# Crane-hung vacuum lifter for glass panes

**Who and why**
- Glazing contractors set façade panes with a site crane. They own the lifter, run it with their own crews and pay for its repairs. A lifter out of order stops a crane and a gang.

**What it must do**
- Hang from a crane by a sling up to 35 mm wide and carry panes up to 635 kg by vacuum.
- Let one operator turn the pane full circle and tilt it between upright and flat, and hold it with either side level.
- Take panes up to 4 x 2.5 m:
  - 635 kg on panes from 2.6 x 1.7 m
  - 280 kg on panes from 1.4 x 1.0 m
  - 400 kg on strips 350 mm wide and 3 m long
- Cope with a pane gripped 50 mm off its centre.

**Limits**
- Own mass: 100 kg at most.
- Depth: 330 mm at most behind the glass when upright, to pass inside scaffolding.
- One hour of pump running per charge, recharged from a 120 V socket.
- Outdoor work in rain and dust.

**Safety**
- A power failure, or a leak at one pad or hose, must not drop the pane. The crew must be warned.
- ASME B30.20, with a proof load of 125%.

**Upkeep**
- A damaged pad is changed on site in five minutes, without tools.

**Business**
- 300 a year, at a works cost of no more than US$6,000.
- The maker is a metal fabrication and machining shop. There is money for three moulds or dies at most, and a small crew assembles with hand tools.

The designer's answer:

## What the loads come to

The pane weighs 635 x 9.81 = 6.23 kN. With 87 kg of lifter, the sling carries 7.1 kN. A pane gripped 50 mm off centre twists the turning joint with 6.23 kN x 0.05 m = 311 N m. The strip sets the pad width, and the 4 m pane decides where the lifter can hang.

## The choices that fix the layout

| Chosen | Alternative | Why it loses |
|---|---|---|
| Eight pads, 305 across | Six or four of the same total area | 352 or 431 across, wider than the 350 strip |
| Hanging point 173 behind the pad faces | In line with the load, about 5 behind them | A large pane covers that place, and the turning arms would strike the ears that reach to it |
| Four-bar tilt, by hand | One hinge 130 behind the pads | The load hangs 0.12 m to one side: 7.1 x 0.12 = 0.85 kN m, or 2.1 kN at the handle |
| The same | A motor drive | It adds cost, mass and repairs to a movement that can be balanced |
| Aluminium tube, 6.35 wall | Steel tube of equal mass | A 2 mm wall gives an M5 screw two and a half threads |

## Three grips from one set of pads

Four arms lie 30° from the frame's long axis, with pads at 517 and 1179 from the hub. All eight cover 2341 x 1495. With the arms drawn out, the inner four cover 1194 x 833. For strips, two opposite arms carry six pads in a row, using a third pin hole at 865. That row is 2663 x 318.

At 54 kPa, a 273 face pulls 58,500 mm² x 0.054 = 3.16 kN. Each of eight pads carries 0.78 kN, so they pull 4.1 times the load. Upright, the trade asks for 4 times, and a 236 face would give only 3.0. The strip keeps the pad at 305, which leaves a lip only 16 wide: seal and pull are to be tested. Springs push the pads out by 7 mm, so that all of them meet the glass.

## Hanging and tilting

A steel spool with a 35 waist, 41.6 long, takes the sling. Its ears start 141 behind the pad faces and the arms end at 106, so the arms pass with 35 to spare and their coiled hoses with about 33. The loaded centre of gravity is 168 ahead of the spool and 841 below it, so the pane leans atan(168/841) = 11°. That misses upright and stays open, because the plumb position lies in the glass.

Two thick outer links and two thin inner links join the lift bar to the carrier. Their pivots keep the load's centre at nearly the same distance from the spool, within about 5 mm through the whole tilt. I estimate 95 N m to move a full load, 140 with friction.

Upright is about the worst position for the links. Resolved along them, a centred load puts about 20 kN of pull in the outer pair and 14 kN of push in the inner pair.

- Each outer pivot is a 20 mm shoulder screw seated 39 deep in plate and block. The link pulls 19 outside the plate: 10.2 kN x 19 mm / 785 mm³ = 247 MPa in a class 12.9 screw. The seat sees 10.2 kN / (20 x 39) x 6.9 for the overhang = 90 MPa.
- The outer links are 34 thick, which takes the 33 thread of the spring plungers that lock the tilt upright and at 84°. At 84° the hanging pane is level.
- The lift bar is 76.2 square. At the fork's top the pull passes 180 mm from its axis: 7.1 kN x 0.18 m / 38,200 mm³ = 33 MPa.

## Turning and stopping

A 35 spindle turns in two dry flanged bushes. Its flange lies on the pad side of the centre plate, so a flat pane rests on the flange and does not pull on its screws. A clamping collar sets 0.2 of end play. A washer keyed to the spindle keeps turning from unscrewing the collar.

A 16 mm sprung pin drops into a steel plate with eight stops, 116 from the hub. An off-centre pane loads it with 311 / 0.116 = 2.7 kN. Four stops serve the normal grip. The other four, 30° beside them, set the strip row level or upright.

The latch spring needs 36 N when drawn. Through the lever's 26 and 121 arms, that is 8 N at the knob before cable friction.

## Vacuum circuits

Each of the two circuits holds the outer pads of one diagonal and the inner pads of the other, so either one alone still pulls evenly about the hub. Each has its own filter, valve, reserve tank and check valve. Without power, the valves leave the pads connected to their tanks. A buzzer with its own 9 V block reports a power loss, and release takes two buttons. A leak empties four pads, so there must be four circuits of two, an inner pad and the outer one of the opposite arm in each, or a small pane could be left on two pads. The pump cover is full, so room for the added valves and filters is still to be found. Six pads then need friction of 6.1 / (6 x 3.16 − 1.2) = 0.34, to be proved on wet glass.

The hoses run inside the frame tubes to quick couplers at the corners, then coil along the arms. Everything electrical turns with the frame, so no wire or hose crosses the turning joint. Only the latch's cable crosses the tilt.

Pump, valves, filters, gauges, battery, charger, control box and ball-lock pins are bought.

## How the pieces are made

Three tools are allowed, and they go to the parts needed 2,400 times a year.

| Pieces | Material | Process and what it asks |
|---|---|---|
| Lift bar, frame, sockets, arms | 6061-T6 | Sawn square tube; straight cuts and mitres |
| Fork plates, cheeks, inner links, centre plate | 6061-T6 | Routed plate; fork and cheek pivots bored after welding |
| Outer links, carrier block | 6061-T6 | Milled bar |
| Handle | 6061-T4 | Bent tube; one plane, one radius |
| Tanks | 6061-T6 | Tube with turned ends, welded |
| Pin bosses | 6061-T6 | Turned; reamed after painting |
| Spindle, latch pin, pivot sleeves | 42CrMo4 | Turned, zinc plated |
| Spool | C45 | Turned |
| Wear plate | S355 | Laser-cut |
| Pad mounts, back plates | A380 | Die-cast; 2° draft on the ribs |
| Pads | Natural rubber | Moulded round the back plates |
| Valve blocks, distributor | 6061-T6 | Sawn bar, cross-drilled |
| Trays, cover, filter holder, guard | 5052-H32 | Laser-cut, bent where needed |
| Bumpers, thrust washer | Acetal | Turned; laser-cut |
| Springs | Stainless 304 | Coiled |

## Building and repairing it

1. Weld the frame, carrier and lift bar, then bore the pivots in line.
2. Screw on the spindle and wear plate.
3. Join the carrier and lift bar with the links.
4. Fit the couplers, tanks, pump module, controls and battery to the frame.
5. Slide the carrier on, set the collar with a feeler gauge and pinch it.
6. Slide in the arms, pin each to its socket, and pin on the pads.

To change a pad, pull its ball-lock pin and uncouple its hose. An inner pad's pin also passes through its arm, which could slide out and fall when that pin is pulled, so each arm has a pin of its own, 110 farther out. It is the same pin as the pads', because a shorter one put into a pad by mistake would not lock. That makes it 12.7 longer than the socket is wide, so a boss 12.4 thick is welded on where it comes out. The boss is reamed to 12.8 after painting, and the pin's balls catch behind it.

## Check against the brief

| Target | Verdict |
|---|---|
| 635 kg, ASME B30.20, proof load 125% | Strength to be worked out to ASME BTH-1, which B30.20 calls for, with the aluminium softened at the welds; then strength and pull to be tested. By the sum, the pads pull 8 x 3.16 / 6.23 = 4.1 times the load, where upright asks for 4; upright they need friction of 6.1 / (8 x 3.16 − 1.2) = 0.25 |
| Large and small panes | Met in size; four pads carry 318 kg at the same load each |
| Strips | Met in size; six pads carry 476 kg. Hose reach and arm strength to be tested |
| Pane 4 x 2.5 m | Clears the ears by 126 with the lips flat and the pads pushed in; glass sag to be tested |
| 50 mm off centre | Missed in effort: 650 N at the handle to turn the pane, and up to 340 + 760 = 1,100 N to tilt it. Strength to be tested. The latch pin sees 2.7 kN / 201 mm² = 13 MPa of shear; its bending and the uneven load on the links are still to be worked out. Gripped 50 to one side, the pane hangs atan(44 / 841) = 3° out of level: the buyer must say whether that will do, or the crew must grip it again |
| One operator | Turning and tilting are by hand; effort to be tested. The pane turns full circle, with stops every 90° to hold either side level. Upright is missed by 11° at full load |
| Sling 35 | Met: waist 41.6 long |
| 100 kg | To be worked out: 87 before the cranks and added circuits |
| 330 deep | To be worked out with the cranks: 286 without them, or 315 with the release lever pulled |
| One hour of pumping | Met by a new, warm battery: 60% of 10 Ah at 4.5 A is 1.3 h. Worn to 80% it gives 1.07 h, and cold takes more, so its size is to be worked out for winter |
| 120 V charging | Met, by the charger on board |
| Leak or power failure | Missed upright after a leak; the rest to be tested. Four pads pull 2.0 times a flat load; upright they need friction of 6.1 / (4 x 3.16 − 1.2) = 0.53, too much for wet glass. Each circuit has a vacuum sensor, so that the strobe and buzzer can warn of a leak |
| Rain and dust | To be tested; the hub and link bushes are unsealed. The charger and breaker stand uncovered and need a hood |
| Pad change | No tools; time to be tested |
| US$6,000 | Not costed. Hand tilt, stock sections and three tools serve it; the cranks and added circuits count against it |

Weak spots that stay open:
- The pane leans 11° at full load. Its top leans toward the façade, so to set it plumb the crew must press in its foot, 1.7 m below the spool on a pane 1.7 m high, with 7.1 x 0.168 / 1.7 = 0.7 kN: too much for one person. To hang plumb, the spool must clear the corners of the turning glass, up to √(2² + 1.25²) = 2.4 m above the hub: will the buyer take the lean instead?
- With the long side level, the handle reaches 0.41 m from the hub, and a full-load tilt may take 140 / 0.41 = 340 N, so both hands. A grip 50 off centre adds up to 311 / 0.41 = 760 N, or 311 / 0.48 = 650 N in turning, and the pane can break away. Both joints need a self-locking hand crank, its mass and depth to be worked out.
- The frame and handle stand out past a narrow strip. Do the buyer's openings leave room for them?
- An empty battery needs more than 12 hours at 0.8 A. If a night must fill it, the charger has to be larger.

I have yet to put the added circuits, the cranks and the charger's hood into the model below, and I won't release it until all are there.

design.py (build123d, millimetres) builds the pieces and their assembly, and ends with product, the parts list, where each made piece names the folder of its shop programs. Its other words: bodies: what moves as one, the first standing still; joins: how the copies of a body hold; joints: a tree, each at 0 in the pose drawn; after: joints that move first; holds_by: the pair that keeps a setting, or hand, or load; stops: copies that meet at the end of a range; loops: pins that close a linkage; couples: gears, screws, belts and cables; springs: their two ends; cables: drawn only; order: each copy with the way it comes from, and how far; show: about six seconds of the product at work; stands: false if it is held, hung or bolted down; mounted: what a wall, door or bench holds; carries: the load of its use; yearly: how many are made in a year; spec: the ratings, loads, sizes and flows of such a product; tools: tool points with their payload. Part 1 of 3:

FILE: design.py
"""Eight-pad vacuum glass lifter, 635 kg, with manual rotation and a four-bar tilt.

Lifter coordinates: x to the operator's right, y up from the hub, z from the pad faces toward the operator.
Frame coordinates are the same with the long side level; the frame stands a quarter turn clockwise.
Side plates are sketched in (height, depth).
"""
import math

from build123d import *


frame_turn = -90
PITCH = {3: 0.5, 4: 0.7, 5: 0.8, 6: 1, 8: 1.25, 10: 1.5, 12: 1.75, 16: 2}
CLEAR = {2.5: 2.9, 3: 3.4, 4: 4.5, 5: 5.5, 6: 6.6, 8: 9, 12: 12.2, 16: 16.5}
CORE = {3: 2.5, 4: 3.3, 5: 4.2, 6: 5, 8: 6.8, 10: 8.5, 12: 10.2, 16: 14}
SINK = 2.24  # ISO 10642 head, in thread diameters
lead_in, edge_break = 1, 0.5  # chamfers
pipe_d, pipe_pitch, pipe_core, pipe_len = 9.728, 0.907, 8.8, 7  # G 1/8 port

# Pads
pad_d, pad_t, pad_back_d, pad_face_z, pad_face_d, pad_lip, pad_lip_w = 305, 30, 222, 8, 273, 2.5, 10
pad_rings, pad_ring_w, pad_ring_deep = (28, 57, 84, 104, 121), 3, 1.5  # the second runs through the port
pad_channels, pad_channel_w, pad_channel_deep, pad_channel_end = 6, 2.5, 1.2, 139  # they keep the whole face open to the port
pad_float = 7
pad_radii = (517, 1179)
port_y, screen_d, screen_hole, elbow_z = 57, 24, 23.4, 58
pad_bolt_r, pad_bolt_angles, pad_bolt_m, pad_bolt_d, pad_bolt_tap = 77, (45, 90, 135, 225, 270, 315), 6, 8, 12.5
back_z, back_d, back_floor, back_wall, back_rib, back_boss, back_port_boss, back_cup = 12, 204, 3.5, 3.5, 3, 13, 16, 25
back_h, draft, gate_w, root_r = pad_t - back_z, 2, 36, 1
spring_d, spring_wire, spring_coils, spring_free, spring_seat = 22, 2, 4, 30, 1.5
mount_d, mount_base, mount_z = 180, 5, pad_t + pad_float
mount_in, mount_wall, mount_wall_top, mount_h, mount_len, mount_end_h, mount_top_len = 32.2, 6.4, 4, 52, 144, 16, 42
mount_rib_x, mount_rib_y, mount_rib_h, mount_rib, mount_port, mount_guide = 23, 60, 32, 4, 17, 8.6
spring_z = back_z + back_floor
spring_len = mount_z + spring_seat - spring_z
pin_d, pin_hole, pin_fit, pin_ball, pin_grip = 12.7, 13.5, 12.8, 6.73, 76.2

# Frame and arms
tube, tube_wall, tube_r, tube_z0 = 63.5, 6.35, 1.5, 42.5
tube_zc, tube_z1 = tube_z0 + tube / 2, tube_z0 + tube
frame_half = 254
frame_in, frame_mid = frame_half - tube, frame_half - tube / 2
arm_angle = 30
COS, SIN = math.cos(math.radians(arm_angle)), math.sin(math.radians(arm_angle))
arm_offset = frame_in * COS - frame_half * SIN - tube / 2  # the socket's outer face runs through the frame's corner
hub_height = pad_radii[1] * COS - arm_offset * SIN + pad_d / 2
socket_start = (frame_half + arm_offset * SIN) / COS
rail_half = frame_half + tube / 2 * COS / SIN
socket_end, arm_end = 665, 1255
arm_holes, plug_weld_r, plug_weld_d = (865, pad_radii[1]), 770, 19
arm_pin_r = 627  # the arm's own pin, between the inner pad's mount and the socket's end
pin_boss_d, pin_boss_t = 25.4, pin_grip - tube - 0.3  # makes the socket as wide as the pin's grip
spigot, spigot_wall, spigot_start, spigot_end = 50.8, 6.35, 420, 810
spigot_play = 0.4  # milled off two sides
QUARTERS = ((1, 1), (-1, 1), (-1, -1), (1, -1))
window_x, window, window_r = 230, (50, 40), 13
pass_d = 32  # hose ways between the tubes; the in-line layout twists the frame, so its ways are small and rounded
entry, lead_way_d, harness_z = (52, 25), 14, 88  # behind the pump cover: a slot for the pads' hoses, a hole for each other line
spare_holes = (-18, 80)
plate_z, plate_t, plate_gap = 60, 15.88, 0.2
stop_r, stop_angles, stop_hole, stop_slot = 116, (0, 60, 90, 150, 180, 240, 270, 330), (31, 16.8), (42, 17)  # the centre plate's slots back up the stops
wear_size, wear_t, wear_r, wear_screw, wear_m = 280, 3.04, 12, 128, 4
wear_z = plate_z + plate_t
handle_d, handle_wall, handle_bend = 26.9, 4, 80  # heavy 3/4 inch pipe
handle_x, handle_diagonal, handle_bottom, handle_tip = 482, 635, -410, 398
post, post_wall, post_len = 38.1, 3.2, 50
handle_z = tube_z1 + post + handle_d / 2
post_r = (handle_diagonal - arm_offset * (COS - SIN)) / (COS + SIN)

# Hub and carrier
spindle_d, spindle_play, flange_d, flange_t, flange_pcd, flange_m, flange_bore, flange_deep = 35, 0.04, 92, 19, 64, 8, 14, 9
flange_angles, spindle_hole = range(30, 360, 60), spindle_d + 0.2
spindle_root_r = 2  # fillet at the flange; the centre plate's seat is chamfered for it
collar_m, collar_pitch, collar_d, collar_h, relief_d, relief_w, thread_lead = 30, 1.5, 52, 15, 27.6, 3.15, 1.2
thrust_t, thrust_d, thrust_bore = 3, 98, 47.6
keyed_t, key_flats, key_len, key_play = 3.04, 31, 4, 0.2  # the washer under the collar turns with the spindle
hub_bush, outer_bush, inner_bush = (35, 39, 26, 47), (20, 23, 16.5, 30), (20, 23, 11.5, 30)  # bore, outside, length, flange
bush_press = 0.06  # over an H7 seat
block_w, block_h, block_t, block_y = 177.8, 101.6, 50.8, 4
block_y1 = block_y + block_h / 2
block_z0 = wear_z + wear_t + thrust_t
block_z1, block_zc = block_z0 + block_t, block_z0 + block_t / 2
end_play = 0.2  # as set with the hub's collar and with the lever's lock nut
collar_z = block_z1 + (hub_bush[1] - hub_bush[0]) / 2 + end_play + keyed_t  # the collar is screwed down on a feeler gauge, then pinched
collar_take_up = 0.5  # the spindle's shoulder stands back from the collar, which takes up the scatter of stock and coat
spindle_shoulder = collar_z - plate_z - collar_take_up
spindle_len = collar_z - plate_z + collar_h + 1
clip_at, clip_m, clip_tap, clip_reach, clip_w, clip_t = (-48, 22), 5, 10, 11, 12, 0.8
latch_plate_w, latch_plate_t, latch_screws, latch_screw_z, latch_m, latch_tap = 110, 9.53, (84, 14), -11, 6, 13
LATCH_BOLTS = [(s * latch_screws[0] / 2, latch_screw_z + t * latch_screws[1] / 2) for s, t in QUARTERS]  # on the pad side of the pivot screws
latch_wall, latch_end = 6.35, 141
latch_y0 = block_y1 + latch_plate_t
latch_d, latch_tip_z, latch_collar_d, latch_collar_h, latch_stem_d, latch_stem_h, latch_travel = 16, 72, 19, 4, 12, 20, 10
latch_seat_z = block_z0 + latch_wall
latch_play, latch_nose, latch_wire_m, latch_wire_tap = 0.08, 1.5, 4, 10
barrel_m, barrel_pitch, barrel_af, barrel_head, barrel_thread, barrel_nose, barrel_room = 22, 1.5, 25.4, 12, 14, 19.5, 3
barrel_washer = (23, 37, 3)
barrel_z = block_z1 + barrel_washer[2]
barrel_len = barrel_z - latch_seat_z - latch_collar_h - latch_travel
latch_spring_z = latch_seat_z + latch_collar_h + latch_stem_h
latch_spring_d, latch_spring_wire, latch_spring_coils, latch_spring_free = 11, 1.1, 8, 38
latch_spring_len = barrel_z + barrel_room - latch_spring_z
bowden_d, bowden_socket, bowden_deep, bowden_wire = 5, 5.2, 5, 2.5

# Tilt linkage; pivots as (height, depth), upright. They balance a centred 635 kg that hangs free on the spool: it rises and falls by 5,
OUTER_LOW, OUTER_TOP, INNER_LOW, INNER_TOP = Vector(39, 117), Vector(226, 242), Vector(0, 144), Vector(119, 261)
level_tilt = 84  # here the spool is over the hub and the pane hangs level
outer_len, inner_len = (OUTER_TOP - OUTER_LOW).length, (INNER_TOP - INNER_LOW).length
side_t, side_x = 12.7, block_w / 2
outer_w, outer_t, outer_x = 41, 34, side_x + side_t + 2
outer_spare, outer_spare_d = 34, 8
pivot_d, pivot_len, pivot_m, pivot_seat, pivot_tap = 20, 80, 16, 26.3, 52  # the shoulder goes through the side plate and pivot_seat on
inner_w, inner_m, inner_washer = 32, 12, (13, 30, 6)
sleeve_len, sleeve_play, sleeve_foot, sleeve_foot_t, sleeve_spigot, sleeve_spigot_len, sleeve_mouth, sleeve_mouth_deep = 18.2, 0.04, 30, 3, 18, 6.5, 15, 1.5
inner_x = side_x - sleeve_foot_t - 2 - side_t
link_relief_w, link_relief_y, link_relief_deep, link_relief_r = 27, 17, 8, 7  # the inner links lie down in it when the pane is flat


def bearing_of(v):
    return math.degrees(math.atan2(v.Y, v.X))


def polar(centre, r, angle):
    return centre + Vector(r, 0).rotate(Axis.Z, angle)


def outer_angle_at(tilt):
    """The outer links' angle on the carrier when the lift bar has turned by tilt."""
    reach = INNER_LOW - (INNER_TOP - OUTER_TOP).rotate(Axis.Z, tilt) - OUTER_LOW
    return (bearing_of(reach) + math.degrees(math.acos((outer_len**2 + reach.length**2 - inner_len**2) / (2 * outer_len * reach.length)))) % 360


upright_angle, flat_angle, inner_angle = bearing_of(OUTER_TOP - OUTER_LOW), outer_angle_at(90), bearing_of(INNER_TOP - INNER_LOW)
level_angle = outer_angle_at(level_tilt)
link_swing, level_swing = flat_angle - upright_angle, level_angle - upright_angle
cheek_r, cheek_land, cheek_foot, cheek_corner = 118, 12, (-58, 136), 6
lock_r, lock_d, lock_notch, lock_m, lock_pitch, lock_travel, lock_thread, lock_af, lock_neck = 109, 10, 11.6, 20, 1.5, 10, 33, 22, 14
lock_lead = 2  # the upright notch is wider toward level, so the pin drops in when a load lands the fork's toe early
bumper_d, bumper_t, bumper_m, bumper_r, bumper_washer = 41, 21.5, 8, 70, (8.4, 24, 2)
BUMPER = polar(polar(OUTER_LOW, bumper_r, flat_angle), (outer_w + bumper_d) / 2, flat_angle + 90)  # stops the outer link at 90 degrees of tilt
toe_r, toe_angle = 14, 55
FORK_TOE = polar(OUTER_LOW, cheek_r + toe_r, toe_angle)  # lands on the cheek's rim when the pane is upright

# Lift bar
bar, bar_wall, bar_y0, bar_y1, bar_zc = 76.2, 6.35, 131, 790, 248
bar_z0, bar_z1 = bar_zc - bar / 2, bar_zc + bar / 2
fork_top, fork_z0, fork_heel, fork_corner, fork_tip, fork_tip_r = 302, 199, 178, 6, 122, 22
web_y0, web_y1, web_w, web_t, web_sunk, rear_web_t = 152, 295, side_x - bar / 2, 9.525, 3, 6.35
web_boss_len, web_boss_t, cable_way_z, cable_way_d = 40, 50.8, 225, 10
ear_t, ear_m, ear_bolts, ear_radii, ear_top_r, bar_spare, bar_spare_d = 9.53, 12, (685, 757), (27, 32), 32, (503, 630), 11
spacer_d, spacer_wall, spacer_len = 22.225, 4.8, bar - 2 * bar_wall - 0.3
SPOOL = Vector(848, 173)  # behind the arms, which turn past the ears and the hook
upright_lean, level_lean = 6, 90 - level_tilt  # of the bar as it hangs free, foot toward the operator: upright and empty; with the pane level
spool_d, spool_waist, spool_rim, spool_m, spool_bore, spool_len = 44, 35, 8, 16, 22.5, bar - 0.6
spool_tube, spool_tube_wall = 22.225, 2.8
LEVER = Vector(319, 255)
lever_t, lever_m, lever_len, lever_w, lever_foot, lever_heel, lever_pull, lever_pull_m = 9.53, 8, 121, 20, 38, 12, 26, 6
lever_x = -bar / 2 - 1.6 - lever_t
lever_swing = math.degrees(math.asin(latch_travel / lever_pull))
lever_stop_m, lever_stop_d = 6, 10  # a cap screw and its head
LEVER_STOP = Vector(25, -(lever_w + lever_stop_d) / 2)
lever_toe = LEVER_STOP.rotate(Axis.Z, -lever_swing).X - lever_stop_d / 2
lug_w, lug_len, lug_t, lug_y, lug_hole = 19.05, 22, 9.525, 283, 13

# Vacuum
green_z, red_z = 63, 86
hose_d, coil_d = 8, 9.5
bracket, bracket_t, bracket_len, bracket_x, bracket_m, bracket_screw, coupler_up, coupler_hole = 38.1, 3.2, 50, 282, 5, 17, 28, 10
coupler_y, coupler_len, coupler_elbow = frame_half + coupler_up, 36, 10
tank_d, tank_wall, tank_len, tank_end_t, tank_spigot, tank_xs, tank_port = 76.2, 3.2, 101, 7, 4, (-170, -38), 17
tank_end_r, tank_spigot_d = 4, tank_d - 2 * tank_wall - 0.4
tank_y = -frame_half - tank_d / 2
tank_gap_x = sum(tank_xs) / 2
band_w, band_t, band_bridge, band_slot, band_slot_r = 12.7, 0.7, 26, (15, 9), 3.5
band_perforation, band_pitch = (1.4, 6.5), 5  # degrees from one to the next
tray_t, tray_m = 4.76, 5
tray_z = tube_z0 - tray_t
cover_x0, cover_x1, cover_y0, cover_y1, cover_z0, cover_z1, cover_t, cover_r = -420, -254.5, -116, 94, 43, 140, 1.9, 2
cover_flange, cover_screw_x, cover_screw_ys, cover_m = -234, -242, (-72, 33), 5
pump_tray_x, pump_tray_nose, pump_tray_screws = -215, (-102, 71), ((-228, 52), (-237, -18), (-228, -88))
tab_ys, tab_w, tab_top, tab_r, tab_relief, tab_screw_z, tab_m = (-83, 32), 25, 66, 6, 5, 57, 4
tab_x = cover_x0 + cover_t
gauge_x, gauge_ys, gauge_d, gauge_barb_z, dial_screw, dial_m = -371, (-10, -77), 52, 111, (15, 4.5), 2
lamp_at, lamp_d = (-404, -44), 16
strobe_at, strobe_screw, strobe_lead = (-304, -46), 46, 8
buzzer_y, buzzer_z, buzzer_d = -88, 84, 24
drawer_x, drawer_z, drawer_cut, drawer_screw = -289, 118, (30, 20), 21
filter_x, filter_y, filter_zs, filter_head, filter_screw, filter_elbow, filter_slot = -359, 70, (60, 92), 24, 9, 23, 32
holder_t, holder_r, holder_w, holder_foot, holder_top, holder_screw = 3.04, 3.5, 34, 26, 107, 9
holder_y = filter_y - filter_head / 2
holder_screw_y = holder_y - holder_foot + 7
manifold, manifold_axis, gallery_deep, manifold_port, gauge_port, valve_port, valve_port_d = (88.9, 25.4, 31.75), 17.5, 38, 29, -17, 9, 4
valve_screws, manifold_screws, valve_h, port_z = ((-8, -8), (8, 8)), ((-20, -8.4), (20, 8.4)), 26, 94
valve_m, valve_tap, manifold_m, manifold_tap, gauge_m, gauge_tap, port_tap = 3, 8, 4, 9, 5, 7, pipe_len + 2
valve_barb = (8, -9)
manifold_at = ((-329.5, 16), (-340, -16))  # green, red
manifold_z1 = tube_z0 + manifold[2]
pump_at, pump_feet, pump_lift, pump_port_y, pump_port_z = (-335, -83), (90, 32), 15, -63, 122
pump_motor_d, pump_crankcase, pump_head, pump_head_x = 46, (24, 50, 41), (60, 22, 60), 42
junction_at, junction, junction_screw = (-329, 41), (22, 20, 55), 16
distributor_at, distributor, distributor_pitch, distributor_screw, distributor_m, distributor_plug, distributor_tap = (-284, 66), (25.4, 47.625, 60), 11, 16, 6, 8, 7
DISTRIBUTOR_PORTS = [2 + distributor_pitch * (k - 1.5) for k in range(4)]
distributor_end = DISTRIBUTOR_PORTS[-1] + 1  # of its galleries
GALLERY_ZS = (filter_zs[0], filter_zs[0] + distributor_pitch)  # green, red; close together, so that the pads' hoses share one slot
entry_y, entry_z = distributor_at[1] + sum(DISTRIBUTOR_PORTS) / 4, sum(GALLERY_ZS) / 2
lane_pitch, hose_y, gland_lane, tank_bend_y, barb_d = 9.5, 221, 207, -261, 6  # ways inside the frame tubes
PAIR_ZS = (tube_zc - lane_pitch / 2, tube_zc + lane_pitch / 2)  # of two hoses that run one above the other

# Electrics
box_at, box_size, box_h, box_wall, box_r, lid_h = (100, -329), (172, 122), 55, 3, 6, 18
box_posts, box_post_r, box_core_d, box_screws, box_m = (160, 110), 7.5, 6, (146, 84), 4
lid_bore, lid_deep, insert_len, gasket_w, gasket_h, gasket_groove = 8, 15, 8, 1.5, 2, 1.5
control_tray, control_tray_nose, control_screws = (14, 186, -392, -186), (34, -236), ((70, -207), (70, -232), (171, -207), (171, -232))
board_size, board_t, board_holes, board_z, board_boss = (136, 88), 1.6, (122, 74), 11, 6
battery_plug, harness_plug, display_plug, radio_plug = (28, 16), (-14, 16), (-55, 4), (59, 2)  # sockets on the board
button_plugs = ((-5, -33), (22, -33), (48, -33), (44, 30))
screw_pilot, harness_d, supply_d = 2.5, 10, 7
inlet_z, inlet_d, gland_m = tube_zc, 25, 16
GLANDS = (harness_plug[0], battery_plug[0])  # each reaches into a hole in the tank rail
RAIL_INLETS = (tank_gap_x, *[box_at[0] + x for x in GLANDS])  # the first is for the tanks' hoses
harness_y = junction_at[1] - 5
LEAD_WAYS = [(harness_y, harness_z), *[(y, tube_z0 + manifold_axis) for _, y in manifold_at]]  # into the pump side: the harness and the tanks' hoses
socket_y, socket_z, socket_d, socket_hole = 15, 38, 16, 16.5
display_at, display_view, display_window = (-25, 26), (54, 40), (59, 45)
display_glass, display_board, display_holes, display_spacer, display_m = (60, 43), (77, 43), (68, 37), 5, 2.5  # 2.4 inch module
buttons, button_d = ((-5, -33), (27, -33), (59, -33), (58, 28)), 19
overlay_t, overlay_margin, overlay_corner = 0.5, 3, 7
battery, battery_x, battery_lid = (151, 98, 95), 57, 14
angle, angle_t, angle_len, angle_hole, angle_m = 50.8, 4.8, 100, 30, 4
angle_x = battery[0] / 2 + 1 + angle_t
strap_y, strap_hole, guard_screw_y, strap_t, strap_w = 297, 12, 343, 1.5, 25
shelf_t, shelf_depth = 4.76, 92
shelf_y = frame_half + angle_len
guard, guard_y0, guard_t, guard_r = (158, 83), 330, 3.42, 18
charger, charger_z, charger_screw = (126, 58, 36), 76, 70
cord_at, cord_d, relief_len = (20, charger_z - 14), 5, 26
breaker_z, breaker_screw = 121, 24
connector_d, connector_half, connector_reach, unit_flange = 20, 60, 22, 2
lead_hole_x = 165

UP, DOWN = (Align.CENTER, Align.CENTER, Align.MIN), (Align.CENTER, Align.CENTER, Align.MAX)
X, Y, Z = Vector(1, 0, 0), Vector(0, 1, 0), Vector(0, 0, 1)


def aim(at, way=Z, x=None):
    return Plane(Vector(at), x_dir=x, z_dir=way).location


def grid(size):
    return [(i * size[0] / 2, j * size[1] / 2) for i, j in QUARTERS]


def tapped(m, depth):
    """A blind tapped hole at each current location; the tap drill goes two pitches deeper."""
    Hole(m / 2, depth)
    Hole(CORE[m] / 2, depth + 2 * PITCH[m])


def sunk(m, depth=None):
    """A hole for a countersunk screw at each current location."""
    CounterSinkHole(CLEAR[m] / 2, SINK * m / 2, depth, 90)


def square_tube(size, wall):
    with BuildSketch() as section:
        RectangleRounded(size, size, tube_r)
        Rectangle(size - 2 * wall, size - 2 * wall, mode=Mode.SUBTRACT)
    return section.sketch


def angle_section(leg, wall):
    with BuildSketch() as section:
        Polygon((0, 0), (leg, 0), (leg, wall), (wall, wall), (wall, leg), (0, leg), align=None)
    return section.sketch


def round_hull(discs):
    """The outline drawn tight round discs (centre, radius), listed anticlockwise."""
    normals = [bearing_of(b - a) - math.degrees(math.acos((r - s) / (b - a).length)) for (a, r), (b, s) in zip(discs, discs[1:] + discs[:1])]
    with BuildSketch() as outline:
        with BuildLine():
            for k, (centre, r) in enumerate(discs):
                CenterArc(centre, r, normals[k - 1], (normals[k] - normals[k - 1]) % 360)
                Line(polar(centre, r, normals[k]), polar(*discs[(k + 1) % len(discs)], normals[k]))
        make_face()
    return outline.sketch


def turned(profile):
    """A body of revolution about z from (radius, height) points."""
    with BuildPart() as body:
        with BuildSketch(Plane.XZ):
            Polygon(*profile, align=None)
        revolve(axis=Axis.Z)
    return body.part


def folded(corners, across, width, t, r):
    """A strip of sheet along corners of its middle line, with inside bend radius r."""
    with BuildPart() as strip:
        with BuildLine() as path:
            FilletPolyline(*corners, radius=r + t / 2)
        with BuildSketch(Plane(Vector(corners[0]), x_dir=across, z_dir=Vector(corners[1]) - Vector(corners[0]))):
            Rectangle(width, t)
        sweep(path=path.line)
    return strip.part


# ---------------------------------------------------------------- lift bar
def make_lift_bar():
    """Along y, about the tube's axis."""
    with BuildPart() as part:
        extrude(aim((0, bar_y0, 0), Y) * square_tube(bar, bar_wall), bar_y1 - bar_y0)
        with Locations(*[aim((0, y, 0), X) for y in ear_bolts]):
            Hole(CLEAR[ear_m] / 2)
        with Locations(*[aim((0, y, 0), X) for y in bar_spare]):
            Hole(bar_spare_d / 2)
        with Locations(aim((0, OUTER_TOP.X, OUTER_TOP.Y - bar_zc), X)):
            Hole(pivot_m / 2)  # where the fork's pivots are tapped through
        with Locations(aim((0, LEVER.X, LEVER.Y - bar_zc), X)):
            Hole((lever_m + 0.2) / 2)
        with Locations(aim((-bar / 2, LEVER.X + LEVER_STOP.X, LEVER.Y + LEVER_STOP.Y - bar_zc), -X)):
            Hole(lever_stop_m / 2, bar_wall + 1)
    return part.part


def make_fork_plate():
    r = fork_corner
    with BuildPart() as part:
        extrude(round_hull([(Vector(fork_heel, fork_z0 + r), r), (Vector(fork_top - r, fork_z0 + r), r), (Vector(fork_top - r, bar_z1 - r), r),
                            (Vector(fork_tip, bar_z1 - fork_tip_r), fork_tip_r), (FORK_TOE, toe_r)]), side_t, dir=Z)
        with Locations(OUTER_TOP + Z * side_t):
            CounterSinkHole(pivot_d / 2, pivot_d / 2 + edge_break, None, 90)
        with Locations(INNER_TOP + Z * side_t):
            CounterSinkHole(sleeve_spigot / 2, SINK * inner_m / 2, None, 90)
    return part.part


def make_left_fork_plate():
    return mirror(make_fork_plate(), Plane.XY)


def make_fork_web():
    with BuildPart() as part:
        Box(web_w, web_y1 - web_y0, web_t, align=UP)
    return part.part


def make_fork_block():
    """The web on the pad side; its boss, about y = 0, takes the outer link's pivot."""
    with BuildPart() as part:
        with Locations((0, (web_y0 + web_y1) / 2 - OUTER_TOP.X)):
            Box(web_w, web_y1 - web_y0, rear_web_t, align=UP)
        Box(web_w, web_boss_len, web_boss_t, align=UP)
        with Locations(aim((web_w / 2, 0, OUTER_TOP.Y - bar_z0), X)):
            CounterBoreHole(pivot_m / 2, pivot_d / 2, pivot_seat)
    return part.part


def make_left_fork_block():
    with BuildPart() as part:
        add(mirror(make_fork_block(), Plane.YZ, mode=Mode.PRIVATE))
        with Locations(aim((web_w / 2 - lug_hole, 0, cable_way_z - bar_z0), Y)):
            Hole(cable_way_d / 2)  # for the latch's cable
    return part.part


def make_ear_spacer():
    """Inside the lift bar, so that the ear bolts clamp through solid metal."""
    with BuildPart() as part:
        Cylinder(spacer_d / 2, spacer_len)
        Hole(spacer_d / 2 - spacer_wall)
    return part.part


def make_cable_lug():
    with BuildPart() as part:
        with Locations((lug_len / 2, 0)):
            Box(lug_len, lug_w, lug_t, align=UP)
        with Locations((lug_hole, 0, lug_t)):
            Hole(bowden_socket / 2, bowden_deep)
        with Locations((lug_hole, 0, lug_t - bowden_deep)):
            CounterSinkHole(bowden_wire / 2, bowden_socket / 2, None, 118)
    return part.part


def make_spool_ear():
    low, top = (Vector(y, bar_zc) for y in ear_bolts)
    with BuildPart() as part:
        extrude(round_hull([(low, ear_radii[0]), (SPOOL, ear_top_r), (top, ear_radii[1])]), ear_t, dir=Z)
        with Locations(low, top):
            Hole(CLEAR[ear_m] / 2)
        with Locations(SPOOL):
            Hole(spool_bore / 2)
    return part.part


def make_spool_sleeve():
    """The bolt is tightened on it. It lies in both ears, and the spool turns on it."""
    with BuildPart() as part:
        Cylinder(spool_tube / 2, bar + 2 * ear_t)
        Hole(spool_tube / 2 - spool_tube_wall)
    return part.part


def make_lift_spool():
    r, w, half, flare = spool_d / 2, spool_waist / 2, spool_len / 2, spool_d - spool_waist
    end = [(spool_bore / 2, half), (r - lead_in, half), (r, half - lead_in), (r, half - spool_rim), (w, half - spool_rim - flare)]
    return turned(end + [(x, -z) for x, z in reversed(end)])


def make_release_lever():
    w = lever_w / 2
    with BuildPart() as part:
        with BuildSketch() as outline:
            Polygon((-lever_heel, w), (-lever_heel, -lever_foot), (lever_toe, -lever_foot), (lever_toe, -w), (lever_len + 12, -w), (lever_len + 12, w), align=None)
            crook = outline.vertices().sort_by_distance((lever_toe, -w))[0]
            fillet([v for v in outline.vertices() if v != crook], 8)
            fillet(outline.vertices().sort_by_distance((lever_toe, -w))[0], 2.5)
        extrude(amount=lever_t)
        Hole((lever_m + 0.2) / 2)
        with Locations((lever_len, 0)):
            Hole(lever_m / 2)
        with Locations((0, -lever_pull)):
            Hole(lever_pull_m / 2)
    return part.part


# ---------------------------------------------------------------- linkage and carrier
def make_outer_link():
    with BuildPart() as part:
        with BuildSketch():
            with Locations((outer_len / 2, 0)):
                SlotCenterToCenter(outer_len, outer_w)
        extrude(amount=outer_t)
        with Locations(*[aim((x, 0, z), way) for x in (0, outer_len) for z, way in ((outer_t, Z), (0, -Z))]):
            CounterSinkHole(outer_bush[1] / 2, outer_bush[1] / 2 + lead_in, None, 90)
        with Locations((outer_spare, 0)):
            Hole(outer_spare_d / 2)
        with Locations((lock_r, 0)):
            Hole(lock_m / 2)
    return part.part


def make_inner_link():
    with BuildPart() as part:
        with BuildSketch():
            with Locations((inner_len / 2, 0)):
                SlotCenterToCenter(inner_len, inner_w)
        extrude(amount=side_t)
        with Locations((0, 0, side_t), (inner_len, 0, side_t)):
            CounterSinkHole(inner_bush[1] / 2, inner_bush[1] / 2 + lead_in, None, 90)
    return part.part


def make_pivot_sleeve():
    """Its foot is clamped to the side plate at z = 0, and its spigot takes the link's force in the plate's reamed hole."""
    r, spigot_r, bore, foot = (inner_bush[0] - sleeve_play) / 2, (sleeve_spigot - sleeve_play) / 2, CLEAR[inner_m] / 2, sleeve_foot / 2
    end, mouth = -sleeve_spigot_len, sleeve_mouth / 2
    return turned([(bore, end + sleeve_mouth_deep), (mouth, end + sleeve_mouth_deep), (mouth, end), (spigot_r - edge_break, end), (spigot_r, end + edge_break), (spigot_r, 0), (foot, 0), (foot, sleeve_foot_t), (r, sleeve_foot_t),
                   (r, sleeve_len - edge_break), (r - edge_break, sleeve_len), (bore, sleeve_len)])


def make_cheek():
    start, end = upright_angle - cheek_land, flat_angle + cheek_land
    corners = [polar(OUTER_LOW, cheek_r, end), Vector(cheek_foot[0], block_z0), Vector(cheek_foot[1], block_z0), polar(OUTER_LOW, cheek_r, start)]
    with BuildPart() as part:
        with BuildSketch() as outline:
            with BuildLine():
                CenterArc(OUTER_LOW, cheek_r, start, end - start)
                Polyline(*corners)
            make_face()
            fillet(outline.vertices(), cheek_corner)
            for a, w in ((upright_angle + math.degrees(lock_lead / 2 / lock_r), lock_notch + lock_lead), (level_angle, lock_notch)):  # notches for the tilt lock
                SlotCenterPoint(polar(OUTER_LOW, lock_r + 10, a), polar(OUTER_LOW, lock_r - 0.5, a), w, mode=Mode.SUBTRACT)
        extrude(amount=side_t, dir=Z)
        with Locations(OUTER_LOW + Z * side_t):
            CounterSinkHole(pivot_d / 2, pivot_d / 2 + edge_break, None, 90)
        with Locations(INNER_LOW + Z * side_t):
            CounterSinkHole(sleeve_spigot / 2, SINK * inner_m / 2, None, 90)
        with Locations(BUMPER):
            Hole(bumper_m / 2)
    return part.part


def make_left_cheek():
    return mirror(make_cheek(), Plane.XY)


def make_bumper():
    r, bore = bumper_d / 2, CLEAR[bumper_m] / 2
    return turned([(bore, 0), (r, 0), (r, bumper_t - lead_in), (r - lead_in, bumper_t), (bore, bumper_t)])


def make_carrier_block():
    with BuildPart() as part:
        with Locations((0, block_y)):
            Box(block_w, block_h, block_t)
        with Locations(aim((0, 0, block_t / 2)), aim((0, 0, -block_t / 2), -Z)):
            CounterSinkHole(hub_bush[1] / 2, hub_bush[1] / 2 + lead_in, None, 90)
        with Locations(*[aim((s * side_x, OUTER_LOW.X, OUTER_LOW.Y - block_zc), X * s) for s in (1, -1)]):
            Hole(pivot_d / 2, pivot_seat)
            tapped(pivot_m, pivot_tap)
        with Locations(*[aim((x, block_y1, z), Y) for x, z in LATCH_BOLTS]):
            tapped(latch_m, latch_tap)
        with Locations((*clip_at, block_t / 2)):
            tapped(clip_m, clip_tap)
        with BuildSketch(Plane.XY.offset(block_t / 2)):
            with Locations(*[(s * side_x, link_relief_y - block_h / 2) for s in (1, -1)]):
                RectangleRounded(2 * link_relief_w, block_h, link_relief_r)
        extrude(amount=-link_relief_deep, mode=Mode.SUBTRACT)
    return part.part


def make_latch_flange():
    with BuildPart() as part:
        with BuildSketch():
            RectangleRounded(latch_plate_w, block_t, 5)
        extrude(amount=latch_plate_t)
        with Locations(*[(x, -z) for x, z in LATCH_BOLTS]):
            Hole(CLEAR[latch_m] / 2)
    return part.part


def make_latch_tube():
    """Along y, with the latch pin's axis at the origin."""
    with BuildPart() as part:
        extrude(aim((0, latch_y0 - stop_r, 0), Y) * square_tube(block_t, latch_wall), latch_end - latch_y0)
        Hole(latch_d / 2)
        Cylinder(barrel_m / 2, block_t, align=UP, mode=Mode.SUBTRACT)
    return part.part


def make_latch_pin():
    r, stem, nose, top = (latch_d - latch_play) / 2, (latch_stem_d - latch_play) / 2, latch_tip_z - latch_seat_z, latch_collar_h + latch_stem_h
    with BuildPart() as part:
        add(turned([(0, nose), (r - latch_nose, nose), (r, nose + latch_nose), (r, 0), (latch_collar_d / 2, 0), (latch_collar_d / 2, latch_collar_h), (stem, latch_collar_h),
                    (stem, top - edge_break), (stem - edge_break, top), (0, top)]))
        with Locations((0, 0, top)):
            tapped(latch_wire_m, latch_wire_tap)  # for the cable's threaded end
    return part.part


def make_latch_barrel():
    """Guides the latch pin, seats its spring and takes the cable's sheath."""
    with BuildPart() as part:
        with BuildSketch():
            RegularPolygon(barrel_af / 2, 6, major_radius=False)
        extrude(amount=barrel_head)
        r, nose = barrel_m / 2, barrel_nose / 2
        add(turned([(0, 0), (0, -barrel_len), (nose - edge_break, -barrel_len), (nose, edge_break - barrel_len), (nose, nose - r - barrel_thread), (r, -barrel_thread), (r, -relief_w), (nose, -relief_w), (nose, 0)]))
        with Locations(aim((0, 0, -barrel_len), -Z)):
            Hole(latch_stem_d / 2, barrel_len + barrel_room)
        with Locations((0, 0, barrel_head)):
            CounterBoreHole(bowden_wire / 2, bowden_socket / 2, bowden_deep)
    return part.part


def coil_spring(d, wire, length):
    with BuildPart() as part:
        Cylinder(d / 2, length, align=UP)
        Hole(d / 2 - wire)
    return part.part


def make_latch_spring():
    return coil_spring(latch_spring_d, latch_spring_wire, latch_spring_len)


FLANGE_HOLES = [polar(Vector(), flange_pcd / 2, a) for a in flange_angles]


def make_spindle():
    r, f, m = (spindle_d - spindle_play) / 2, flange_d / 2, collar_m / 2
    with BuildPart() as part:
        add(turned([(0, -flange_t), (f - lead_in, -flange_t), (f, lead_in - flange_t), (f, -edge_break), (f - edge_break, 0), (r, 0), (r, spindle_shoulder - edge_break), (r - edge_break, spindle_shoulder),
                    (relief_d / 2, spindle_shoulder), (relief_d / 2, spindle_shoulder + relief_w), (m, spindle_shoulder + relief_w), (m, spindle_len - thread_lead), (m - thread_lead, spindle_len), (0, spindle_len)]))
        fillet(part.edges().filter_by(GeomType.CIRCLE).filter_by_position(Axis.Z, 0, 0).sort_by(SortBy.RADIUS)[0], spindle_root_r)
        with Locations(*[aim(p - Z * flange_t, -Z) for p in FLANGE_HOLES]):
            CounterBoreHole(CLEAR[flange_m] / 2, flange_bore / 2, flange_deep)
        with Locations(*[(0, s * (key_flats + spindle_d) / 2, spindle_shoulder - key_len) for s in (1, -1)]):
            Box(spindle_d, spindle_d, key_len, align=UP, mode=Mode.SUBTRACT)  # flats
    return part.part


def make_keyed_washer():
    """It rubs on the hub bush in the collar's place, so turning the pane cannot unscrew the collar."""
    with BuildPart() as part:
        with BuildSketch(mode=Mode.PRIVATE) as bore:
            Circle(spindle_hole / 2)
            Rectangle(collar_d, key_flats + key_play, mode=Mode.INTERSECT)
        Cylinder(collar_d / 2, keyed_t, align=UP)
        extrude(bore.sketch, keyed_t, mode=Mode.SUBTRACT)
    return part.part


def make_thrust_washer():
    with BuildPart() as part:
        Cylinder(thrust_d / 2, thrust_t, align=UP)
        Hole(thrust_bore / 2)
    return part.part


# ---------------------------------------------------------------- frame
def wall_window(x, y, z, way, size, r):
    """An opening through one wall of a frame tube; size is (along the tube, across)."""
    with BuildSketch(aim((x, y, z), way, X if way.X == 0 else Y)) as opening:
        RectangleRounded(*size, r)
    extrude(opening.sketch, -tube_wall - 0.5, mode=Mode.SUBTRACT)


def rail(out):
    """A long frame tube along x, mitred against the sockets; out is its outer side in y."""
    with BuildPart() as part:
        extrude(Plane.YZ * square_tube(tube, tube_wall), 2 * rail_half, both=True)
        for s in (1, -1):
            split(bisect_by=Plane((s * rail_half, 0, 0), z_dir=(-s * SIN, out * COS, 0)))
            wall_window(s * window_x, out * tube / 2, 0, Y * out, window, window_r)
            with Locations(aim((s * frame_mid, -out * tube / 2, 0), -Y * out)):
                Hole(pass_d / 2, tube_wall + 1)
            with Locations(*[aim((s * (bracket_x + bracket_screw), out * tube / 2, z - tube_zc), Y * out) for z in (green_z, red_z)]):
                Hole(bracket_m / 2, tube_wall + 1)
    return part.part


def make_battery_rail():
    with BuildPart() as part:
        add(rail(1))
        with Locations(aim((lead_hole_x, tube / 2, 0), Y)):
            Hole(inlet_d / 2, tube_wall + 1)
    return part.part


def make_tank_rail():
    with BuildPart() as part:
        add(rail(-1))
        for x in tank_xs:
            for s in (1, -1):
                wall_window(x, -tube / 2, s * (band_bridge + band_slot[1]) / 2, -Y, band_slot, band_slot_r)
        with Locations(*[aim((x, -tube / 2, inlet_z - tube_zc), -Y) for x in RAIL_INLETS]):
            Hole(inlet_d / 2, tube_wall + 1)
        with Locations(*[aim((x, y + frame_mid, -tube / 2), -Z) for x, y in control_screws]):
            Hole(tray_m / 2, tube_wall + 1)
    return part.part


def make_plain_side():
    with BuildPart() as part:
        extrude(Plane.ZX * square_tube(tube, tube_wall), frame_in, both=True)
        with Locations(*[aim((0, y, -tube / 2), -Z) for y in spare_holes]):
            Hole(tray_m / 2, tube_wall + 1)
    return part.part


def make_pump_side():
    with BuildPart() as part:
        extrude(Plane.ZX * square_tube(tube, tube_wall), frame_in, both=True)
        with BuildSketch(Plane.YZ.offset(-tube / 2)):
            with Locations((entry_y, entry_z - tube_zc)):
                SlotOverall(*entry)
            with Locations(*[(y, z - tube_zc) for y, z in LEAD_WAYS]):
                Circle(lead_way_d / 2)
        extrude(amount=tube_wall + 0.5, mode=Mode.SUBTRACT)
        with Locations(*[aim((x + frame_mid, y, -tube / 2), -Z) for x, y in pump_tray_screws]):
            Hole(tray_m / 2, tube_wall + 1)
        with Locations(*[(cover_screw_x + frame_mid, y, tube / 2) for y in cover_screw_ys]):
            Hole(cover_m / 2, tube_wall + 1)
    return part.part


def arm_tube(size, wall, start, end, pins):
    """Along x, which is measured from the hub."""
    with BuildPart() as part:
        extrude(Plane.YZ.offset(start) * square_tube(size, wall), end - start)
        with Locations(*[aim((r, 0, 0), Y) for r in pins]):
            Hole(pin_hole / 2)
    return part.part


def make_socket():
    with BuildPart() as part:
        add(arm_tube(tube, tube_wall, socket_start - tube, socket_end, (pad_radii[0], arm_pin_r)))
        split(bisect_by=Plane((socket_start, 0, 0), z_dir=(COS, -SIN, 0)))
    return part.part


def make_arm():
    with BuildPart() as part:
        add(arm_tube(tube, tube_wall, socket_end, arm_end, arm_holes))
        with Locations(aim((plug_weld_r, 0, 0), Y)):
            Hole(plug_weld_d / 2)
    return part.part


def make_spigot():
    with BuildPart() as part:
        add(arm_tube(spigot, spigot_wall, spigot_start, spigot_end, (pad_radii[0], arm_pin_r)))
        for face in (Y, Z):
            split(bisect_by=Plane(face * (spigot / 2 - spigot_play), z_dir=-face))
    return part.part


def make_pin_boss():
    """On the socket, where the arm's pin comes out; reamed after painting, so that the pin's balls catch behind it."""
    with BuildPart() as part:
        Cylinder(pin_boss_d / 2, pin_boss_t, align=UP)
        Hole(pin_fit / 2)
    return part.part


def make_centre_plate():
    with BuildPart() as part:
        with BuildSketch():
            RectangleRounded(2 * (frame_in - plate_gap), 2 * (frame_in - plate_gap), 3)
            for a in stop_angles:
                with PolarLocations(stop_r, 1, a):
                    SlotOverall(*stop_slot, mode=Mode.SUBTRACT)
        extrude(amount=plate_t)
        with Locations(aim((0, 0, 0), -Z)):
            CounterSinkHole(spindle_hole / 2, spindle_hole / 2 + spindle_root_r, None, 90)
        with Locations(*FLANGE_HOLES):
            Hole(flange_m / 2)
        with GridLocations(2 * wear_screw, 2 * wear_screw, 2, 2):
            Hole(wear_m / 2)
    return part.part


def make_wear_plate():
    with BuildPart() as part:
        with BuildSketch():
            RectangleRounded(wear_size, wear_size, wear_r)
            Circle(spindle_hole / 2, mode=Mode.SUBTRACT)  # the spindle takes the latch's push, the screws only its torque
            for a in stop_angles:
                with PolarLocations(stop_r, 1, a):
                    RectangleRounded(*stop_hole, 2, mode=Mode.SUBTRACT)
        extrude(amount=wear_t)
        with Locations(*[(x, y, wear_t) for x, y in grid((2 * wear_screw, 2 * wear_screw))]):
            sunk(wear_m)
    return part.part


HANDLE_HALF = [(handle_diagonal - handle_tip, handle_tip), (handle_x, handle_diagonal - handle_x), (handle_x, handle_x - handle_diagonal), (handle_diagonal + handle_bottom, handle_bottom)]
HANDLE = HANDLE_HALF + [(-x, y) for x, y in reversed(HANDLE_HALF)]


def make_handle():
    with BuildPart() as part:
        with BuildLine() as path:
            FilletPolyline(*HANDLE, radius=handle_bend)
        with BuildSketch(Plane(Vector(HANDLE[0]), x_dir=Z, z_dir=Vector(HANDLE[1]) - Vector(HANDLE[0]))):
            Circle(handle_d / 2)
            Circle(handle_d / 2 - handle_wall, mode=Mode.SUBTRACT)
        sweep(path=path.line)
    return part.part


def make_handle_post():
    with BuildPart() as part:
        extrude(Plane.YZ * square_tube(post, post_wall), post_len / 2, both=True)
    return part.part


ANGLE_HOLES = [Vector(strap_hole, 0, strap_y - frame_half), Vector(angle_hole, 0, guard_screw_y - frame_half)]


def make_battery_angle():
    """Along z; the leg along x lies behind the battery."""
    with BuildPart() as part:
        extrude(angle_section(angle, angle_t), angle_len)
        with Locations(*[aim(p, -Y) for p in ANGLE_HOLES]):
            Hole(angle_m / 2)
    return part.part


def make_left_battery_angle():
    return mirror(make_battery_angle(), Plane((0, 0, 0), z_dir=X - Y))


SHELF_HOLES = [(s * reach, z - tube_z0 - shelf_depth / 2) for reach, z in ((charger_screw, charger_z), (breaker_screw, breaker_z)) for s in (1, -1)]


def make_battery_shelf():
    with BuildPart() as part:
        with BuildSketch():
            RectangleRounded(2 * angle_x, shelf_depth, 3)
        extrude(amount=shelf_t)
        with Locations(*SHELF_HOLES):
            Hole(angle_m / 2)
    return part.part


GUARD_HOLES = [(s * (angle_x - angle_hole), guard_screw_y - guard_y0 - guard[1] / 2) for s in (1, -1)]


def make_guard_plate():
    with BuildPart() as part:
        with BuildSketch():
            RectangleRounded(*guard, guard_r)
        extrude(amount=guard_t)
        with Locations(*[aim((x, y, 0), -Z) for x, y in GUARD_HOLES]):
            sunk(angle_m)
    return part.part


def make_coupler_bracket():
    with BuildPart() as part:
        extrude(angle_section(bracket, bracket_t), bracket_len / 2, both=True)
        for z in (green_z, red_z):
            with Locations(aim((bracket_screw, 0, z - (green_z + red_z) / 2), Y)):
                Hole(CLEAR[bracket_m] / 2, bracket_t + 1)
            with Locations(aim((0, coupler_up, z - (green_z + red_z) / 2), X)):
                Hole(coupler_hole / 2, bracket_t + 1)
    return part.part


# ---------------------------------------------------------------- pads
PAD_BOLTS = [polar(Vector(), pad_bolt_r, a) for a in pad_bolt_angles]
LEAN = math.tan(math.radians(draft))


def gated_disc(d, t):
    """A drafted disc with a flat for the gate."""
    with BuildPart() as disc:
        Cone(d / 2, d / 2 - 2 * LEAN * t, t, align=UP)
        split(bisect_by=Plane((math.sqrt(d**2 - gate_w**2) / 2, 0, 0), z_dir=(-1, 0, -LEAN / 2)))
    return disc.part


def boss(d, h):
    Cone(d / 2 + LEAN * h, d / 2, h, align=UP)


def root_edges(casting, z, within):
    """Where ribs and walls stand on a floor at z."""
    return [e for e in casting.edges() if all(abs((e @ t).Z - z) < 1e-4 and math.hypot((e @ t).X, (e @ t).Y) < within for t in (0, 0.3, 0.5, 1))]


def back_plate_outside():
    """All that the rubber is moulded round."""
    with BuildPart() as part:
        add(gated_disc(back_d, back_floor))
        boss(2 * pad_bolt_r + back_wall, back_h)
        with Locations(*PAD_BOLTS):
            boss(back_boss, back_h)
    return part.part


def back_plate_casting():
    deep = back_h - back_floor
    with BuildSketch() as pockets:  # between the rim, the ribs and the bosses
        Circle(pad_bolt_r - back_wall / 2)
        Circle(back_cup / 2 + back_wall, mode=Mode.SUBTRACT)
        with Locations(*PAD_BOLTS):
            Circle(back_boss / 2, mode=Mode.SUBTRACT)
        with Locations((0, port_y)):
            Circle(back_port_boss / 2, mode=Mode.SUBTRACT)
        for a in (0, *pad_bolt_angles[:3]):
            Rectangle(2 * pad_bolt_r, back_rib, rotation=a, mode=Mode.SUBTRACT)
        fillet(pockets.vertices(), 2)
        Circle(back_cup / 2)
    with BuildPart() as part:
        add(back_plate_outside())
        for pocket in pockets.faces():
            with BuildPart(mode=Mode.SUBTRACT) as core:
                extrude(Pos(0, 0, back_h) * Rot(0, 180, 0) * pocket, deep, dir=-Z, taper=draft)
                fillet(core.edges().group_by(Axis.Z)[0], root_r)
        with Locations(*[p + Z * back_h for p in PAD_BOLTS]):  # cored leads for the drills
            Cone(1.7, 2.3, pad_bolt_tap, align=DOWN, mode=Mode.SUBTRACT)
        with Locations((0, port_y)):
            Cone(3.4, 4.1, back_h, align=UP, mode=Mode.SUBTRACT)
    return part.part


def make_back_plate():
    with BuildPart() as part:
        add(back_plate_casting())
        with Locations(*[p + Z * back_h for p in PAD_BOLTS]):
            tapped(pad_bolt_m, pad_bolt_tap)
        with Locations((0, port_y)):
            Hole(pipe_d / 2)
    return part.part


PAD_FACE = [(0, pad_face_z), *[p for r in pad_rings for p in ((r - pad_ring_w / 2, pad_face_z), (r, pad_face_z + pad_ring_deep), (r + pad_ring_w / 2, pad_face_z))],
            (pad_face_d / 2, pad_face_z), (pad_d / 2 - pad_lip_w, pad_lip), (pad_d / 2 - pad_lip_w + 2, 0.8), (pad_d / 2 - 2, 0), (pad_d / 2, 0)]
PAD_BACK = [(pad_d / 2, pad_lip), (pad_back_d / 2 + 3, pad_t - 2.5), (pad_back_d / 2, pad_t), (0, pad_t)]


def face_channels():
    """One set crosses the three inner rings and the port; the other lies between them, goes on outward and runs out on the lip."""
    floor, root = pad_face_z + pad_channel_deep, pad_face_d / 2
    run_out = pad_face_z - (pad_face_z - pad_lip) * (pad_channel_end - root) / (pad_d / 2 - pad_lip_w - root)
    inner = [(pad_rings[0], pad_lip), (pad_rings[2], pad_lip), (pad_rings[2], floor), (pad_rings[0], floor)]
    outer = [(pad_rings[2], pad_lip), (pad_channel_end, pad_lip), (pad_channel_end, run_out), (root, floor), (pad_rings[2], floor)]
    with BuildPart() as channels:
        for k in range(2 * pad_channels):
            with BuildSketch(Plane.YZ.rotated((0, 0, 180 * k / pad_channels))):
                Polygon(*(outer if k % 2 else inner), align=None)
            extrude(amount=pad_channel_w / 2, both=True)
    return channels.part

def make_pad():
    with BuildPart() as part:
        add(turned(PAD_FACE + PAD_BACK))
        add(face_channels(), mode=Mode.SUBTRACT)
        with Locations((0, 0, back_z)):
            add(back_plate_outside(), mode=Mode.SUBTRACT)
        with Locations((0, port_y)):
            Hole(screen_hole / 2, back_z)
    return part.part


def make_pad_spring():
    return coil_spring(spring_d, spring_wire, spring_len)


def mount_casting():
    lean = (mount_wall - mount_wall_top) / 2 / (mount_h - mount_base)
    with BuildPart() as part:
        add(gated_disc(mount_d, mount_base))
        for s in (1, -1):
            for z, length in ((mount_base, mount_len), (mount_end_h, mount_len - 2), (mount_h, mount_top_len)):
                with BuildSketch(Plane.XY.offset(z)):
                    with Locations((0, s * (mount_in + mount_wall / 2))):
                        Rectangle(length, mount_wall - 2 * lean * (z - mount_base))
            loft(ruled=True)
            y0 = mount_in + mount_wall / 2
            for x, reach, top in ((mount_rib_x, mount_rib_y, mount_rib_h), (mount_len / 2 - 5, mount_rib_y - 5, mount_end_h - 2)):
                for t in (1, -1):
                    for z, y1 in ((mount_base, reach), (top, y0 + 3.5)):
                        with BuildSketch(Plane.XY.offset(z)):
                            with Locations((t * x, s * (y0 + y1) / 2)):
                                Rectangle(mount_rib - 2 * LEAN * (z - mount_base), y1 - y0)
                    loft(ruled=True)
        fillet(root_edges(part.part, mount_base, mount_d / 2 - 3), root_r)
        Cone(back_cup / 2, back_cup / 2 - 0.3, spring_seat, align=UP, mode=Mode.SUBTRACT)  # spring seat
        with Locations((0, port_y)):
            Cone(mount_port / 2, mount_port / 2 + 0.3, mount_base, align=UP, mode=Mode.SUBTRACT)
    return part.part


def make_pad_mount():
    with BuildPart() as part:
        add(mount_casting())
        with Locations(*PAD_BOLTS):
            Hole(mount_guide / 2)
        with Locations(aim((0, 0, tube_zc - mount_z), Y)):
            Hole(pin_fit / 2)
    return part.part


# ---------------------------------------------------------------- vacuum supply
def make_tank_shell():
    with BuildPart() as part:
        Cylinder(tank_d / 2, tank_len - 2 * tank_end_t)
        Hole(tank_d / 2 - tank_wall)
    return part.part


def make_tank_end():
    r, inside = tank_d / 2, tank_spigot_d / 2
    with BuildPart() as part:
        add(turned([(0, -tank_spigot), (inside - lead_in, -tank_spigot), (inside, lead_in - tank_spigot), (inside, 0), (r, 0), (r, tank_end_t), (0, tank_end_t)]))
        fillet(part.edges().group_by(Axis.Z)[-1].filter_by(GeomType.CIRCLE), tank_end_r)
    return part.part


def make_tank_port_end():
    with BuildPart() as part:
        add(make_tank_end())
        with Locations((tank_port, 0)):
            Hole(pipe_d / 2)
    return part.part


def pump_tray_outline():
    with BuildSketch() as outline:
        Polygon((cover_x0, cover_y0), (cover_x1 - 14, cover_y0), (pump_tray_x, pump_tray_nose[0]), (pump_tray_x, pump_tray_nose[1]), (cover_x1 - 22, cover_y1), (cover_x0, cover_y1), align=None)
        fillet(outline.vertices(), 8)
        with Locations(*[(cover_x0, y) for y in tab_ys]):
            Rectangle(2 * (cover_t + tray_t + tab_r), tab_w + 2, mode=Mode.SUBTRACT)
        with Locations(*[(cover_x0, y + s * (tab_w + tab_relief) / 2) for y in tab_ys for s in (1, -1)]):
            SlotOverall(2 * (cover_t + 2 * tray_t + tab_r + 1), tab_relief, mode=Mode.SUBTRACT)
    return outline.sketch


PUMP_FEET = [(pump_at[0] + x, pump_at[1] + y) for x, y in grid(pump_feet)]
MANIFOLD_SCREWS = [(a + x, b + y) for a, b in manifold_at for x, y in manifold_screws]
HOLDER_SCREWS = [(filter_x + s * holder_screw, holder_screw_y) for s in (1, -1)]
DISTRIBUTOR_SCREWS = [(distributor_at[0], distributor_at[1] + s * distributor_screw) for s in (1, -1)]
JUNCTION_SCREWS = [(junction_at[0] + junction_screw + k * 10, junction_at[1]) for k in (0, 1)]


def make_pump_tray():
    """Underside on z = 0; two tabs are bent up for the cover."""
    with BuildPart() as part:
        extrude(pump_tray_outline(), tray_t, dir=Z)
        for y in tab_ys:
            x = tab_x + tray_t / 2
            add(folded([(x + 20, y, tray_t / 2), (x, y, tray_t / 2), (x, y, tab_top - tray_z)], Y, tab_w, tray_t, tab_r))
            with Locations(aim((tab_x, y, tab_screw_z - tray_z), -X)):
                Hole(tab_m / 2, tray_t + 1)
        with Locations(*[aim((x, y, 0), -Z) for x, y in pump_tray_screws]):
            sunk(tray_m)
        with Locations(*[aim((x, y, 0), -Z) for x, y in PUMP_FEET + MANIFOLD_SCREWS + DISTRIBUTOR_SCREWS]):
            sunk(4)
        with Locations(*HOLDER_SCREWS, *JUNCTION_SCREWS):
            Hole(4 / 2)
    return part.part


COVER_TOP_HOLES = [*[(gauge_x, y, gauge_d + 0.5) for y in gauge_ys], (*lamp_at, lamp_d + 0.3), (*strobe_at, strobe_lead), *[(strobe_at[0], strobe_at[1] + s * strobe_screw, CLEAR[4]) for s in (1, -1)]]
cover_edge = cover_r + cover_t


def make_pump_cover():
    t, top = cover_t / 2, cover_z1 - cover_t / 2
    xc, yc, wide, long = (cover_x0 + cover_x1) / 2, (cover_y0 + cover_y1) / 2, cover_x1 - cover_x0, cover_y1 - cover_y0
    with BuildPart() as part:
        add(folded([(cover_x0 + t, yc, cover_z0), (cover_x0 + t, yc, top), (cover_x1 - t, yc, top), (cover_x1 - t, yc, tube_z1 + t), (cover_flange, yc, tube_z1 + t)], Y, long - 2 * cover_edge, cover_t, cover_r))
        add(folded([(xc, cover_y0 + t, cover_z0), (xc, cover_y0 + t, top), (xc, cover_y1 - t, top), (xc, cover_y1 - t, cover_z0)], X, wide - 2 * cover_edge, cover_t, cover_r))
        with Locations((xc, cover_y0 + t, cover_z0), (xc, cover_y1 - t, cover_z0)):  # the end walls close the corners
            Box(wide, cover_t, cover_z1 - cover_edge - 1 - cover_z0, align=UP)
        for x, y, d in COVER_TOP_HOLES:
            with Locations((x, y, cover_z1)):
                Hole(d / 2, 2 * cover_t)
        with Locations(*[(cover_screw_x, y) for y in cover_screw_ys]):
            Hole(CLEAR[cover_m] / 2)
        with Locations(*[aim((cover_x0, y, tab_screw_z), -X) for y in tab_ys]):
            Hole(CLEAR[tab_m] / 2, 2 * cover_t)
        with Locations(aim((cover_x0, buzzer_y, buzzer_z), -X)):
            Hole((buzzer_d + 0.4) / 2, 2 * cover_t)
        with BuildSketch(Plane.XZ.offset(-cover_y1)):
            SlotCenterPoint((filter_x, cover_z0), (filter_x, filter_zs[1]), filter_slot)
            with Locations((drawer_x, drawer_z)):
                RectangleRounded(*drawer_cut, 2)
                with GridLocations(2 * drawer_screw, 1, 2, 1):
                    Circle(CLEAR[3] / 2)
        extrude(amount=cover_t, mode=Mode.SUBTRACT)
    return part.part


def make_filter_holder():
    """The filters' face is y = 0; the foot lies on z = 0."""
    t = holder_t / 2
    with BuildPart() as part:
        add(folded([(0, -holder_foot, t), (0, -t, t), (0, -t, holder_top - tube_z0)], X, holder_w, holder_t, holder_r))
        with Locations(*[(x - filter_x, y - holder_y) for x, y in HOLDER_SCREWS]):
            Hole(CLEAR[4] / 2)
        with Locations(*[aim((s * filter_screw, 0, z - tube_z0), Y) for z in filter_zs for s in (1, -1)]):
            Hole(CLEAR[4] / 2)
    return part.part


def make_valve_block():
    """Tank gallery at +x and pad gallery at -x; the valve on top bridges them."""
    top = manifold[2]
    with BuildPart() as part:
        Box(*manifold, align=UP)
        for s in (1, -1):
            with Locations(aim((s * manifold[0] / 2, 0, manifold_axis), X * s)):
                Hole(pipe_d / 2, port_tap)
                Hole(pipe_core / 2, gallery_deep)
            with Locations((s * manifold_port, 0, top)):
                Hole(pipe_d / 2, port_tap)
                Hole(pipe_core / 2, top - manifold_axis)
            with Locations((s * valve_port, 0, top)):
                Hole(valve_port_d / 2, top - manifold_axis)
        with Locations(*[(x, y, top) for x, y in valve_screws]):
            tapped(valve_m, valve_tap)
        with Locations((gauge_port, 0, top)):
            Hole(gauge_m / 2, gauge_tap)
            Hole(CORE[gauge_m] / 2, top - manifold_axis)
        with Locations(*[aim((x, y, 0), -Z) for x, y in manifold_screws]):
            tapped(manifold_m, manifold_tap)
    return part.part


def make_distributor():
    """A gallery for each circuit: one port to its filter, four to its pads. A plugged riser joins the upper gallery to its filter's port."""
    (w, long, high), gallery_r = distributor, CORE[distributor_plug] / 2
    with BuildPart() as part:
        Box(*distributor, align=UP)
        with Locations((0, filter_y - distributor_at[1], high)):
            Hole(distributor_plug / 2, distributor_tap + 1)
            Hole(gallery_r, tube_z0 + high - GALLERY_ZS[1])
        for z, port_level in ((z - tube_z0, fz - tube_z0) for z, fz in zip(GALLERY_ZS, filter_zs)):
            with Locations(aim((0, -long / 2, z), -Y)):
                Hole(distributor_plug / 2, distributor_tap + 1)
                Hole(gallery_r, long / 2 + distributor_end)
            with Locations(aim((0, distributor_end, z), Y)):
                Cone(gallery_r, 0, 0.6 * gallery_r, align=UP, mode=Mode.SUBTRACT)  # the drill's point
            with Locations(aim((-w / 2, filter_y - distributor_at[1], port_level), -X)):
                Hole(pipe_d / 2, port_tap)
                Hole(pipe_core / 2, w / 2)
            with Locations(*[aim((w / 2, y, z), X) for y in DISTRIBUTOR_PORTS]):
                Hole(distributor_m / 2, distributor_tap)
                Hole(CORE[distributor_m] / 2, w / 2)
        with Locations(*[aim((0, s * distributor_screw, 0), -Z) for s in (1, -1)]):
            tapped(manifold_m, manifold_tap)
    return part.part


# ---------------------------------------------------------------- control box
CONTROL_BOX_SCREWS = [(box_at[0] + x, box_at[1] + y) for x, y in grid(box_screws)]
DISPLAY_SCREWS = [(display_at[0] + x, display_at[1] + y) for x, y in grid(display_holes)]


def make_control_tray():
    x0, x1, y0, y1 = control_tray
    with BuildPart() as part:
        with BuildSketch() as outline:
            Polygon((x0, y0), (x1, y0), (x1, y1), (control_tray_nose[0], y1), (x0, control_tray_nose[1]), align=None)
            fillet(outline.vertices(), 8)
        extrude(amount=tray_t)
        with Locations(*[aim((x, y, 0), -Z) for x, y in control_screws]):
            sunk(tray_m)
        with Locations(*CONTROL_BOX_SCREWS):
            Hole(box_m / 2)
    return part.part
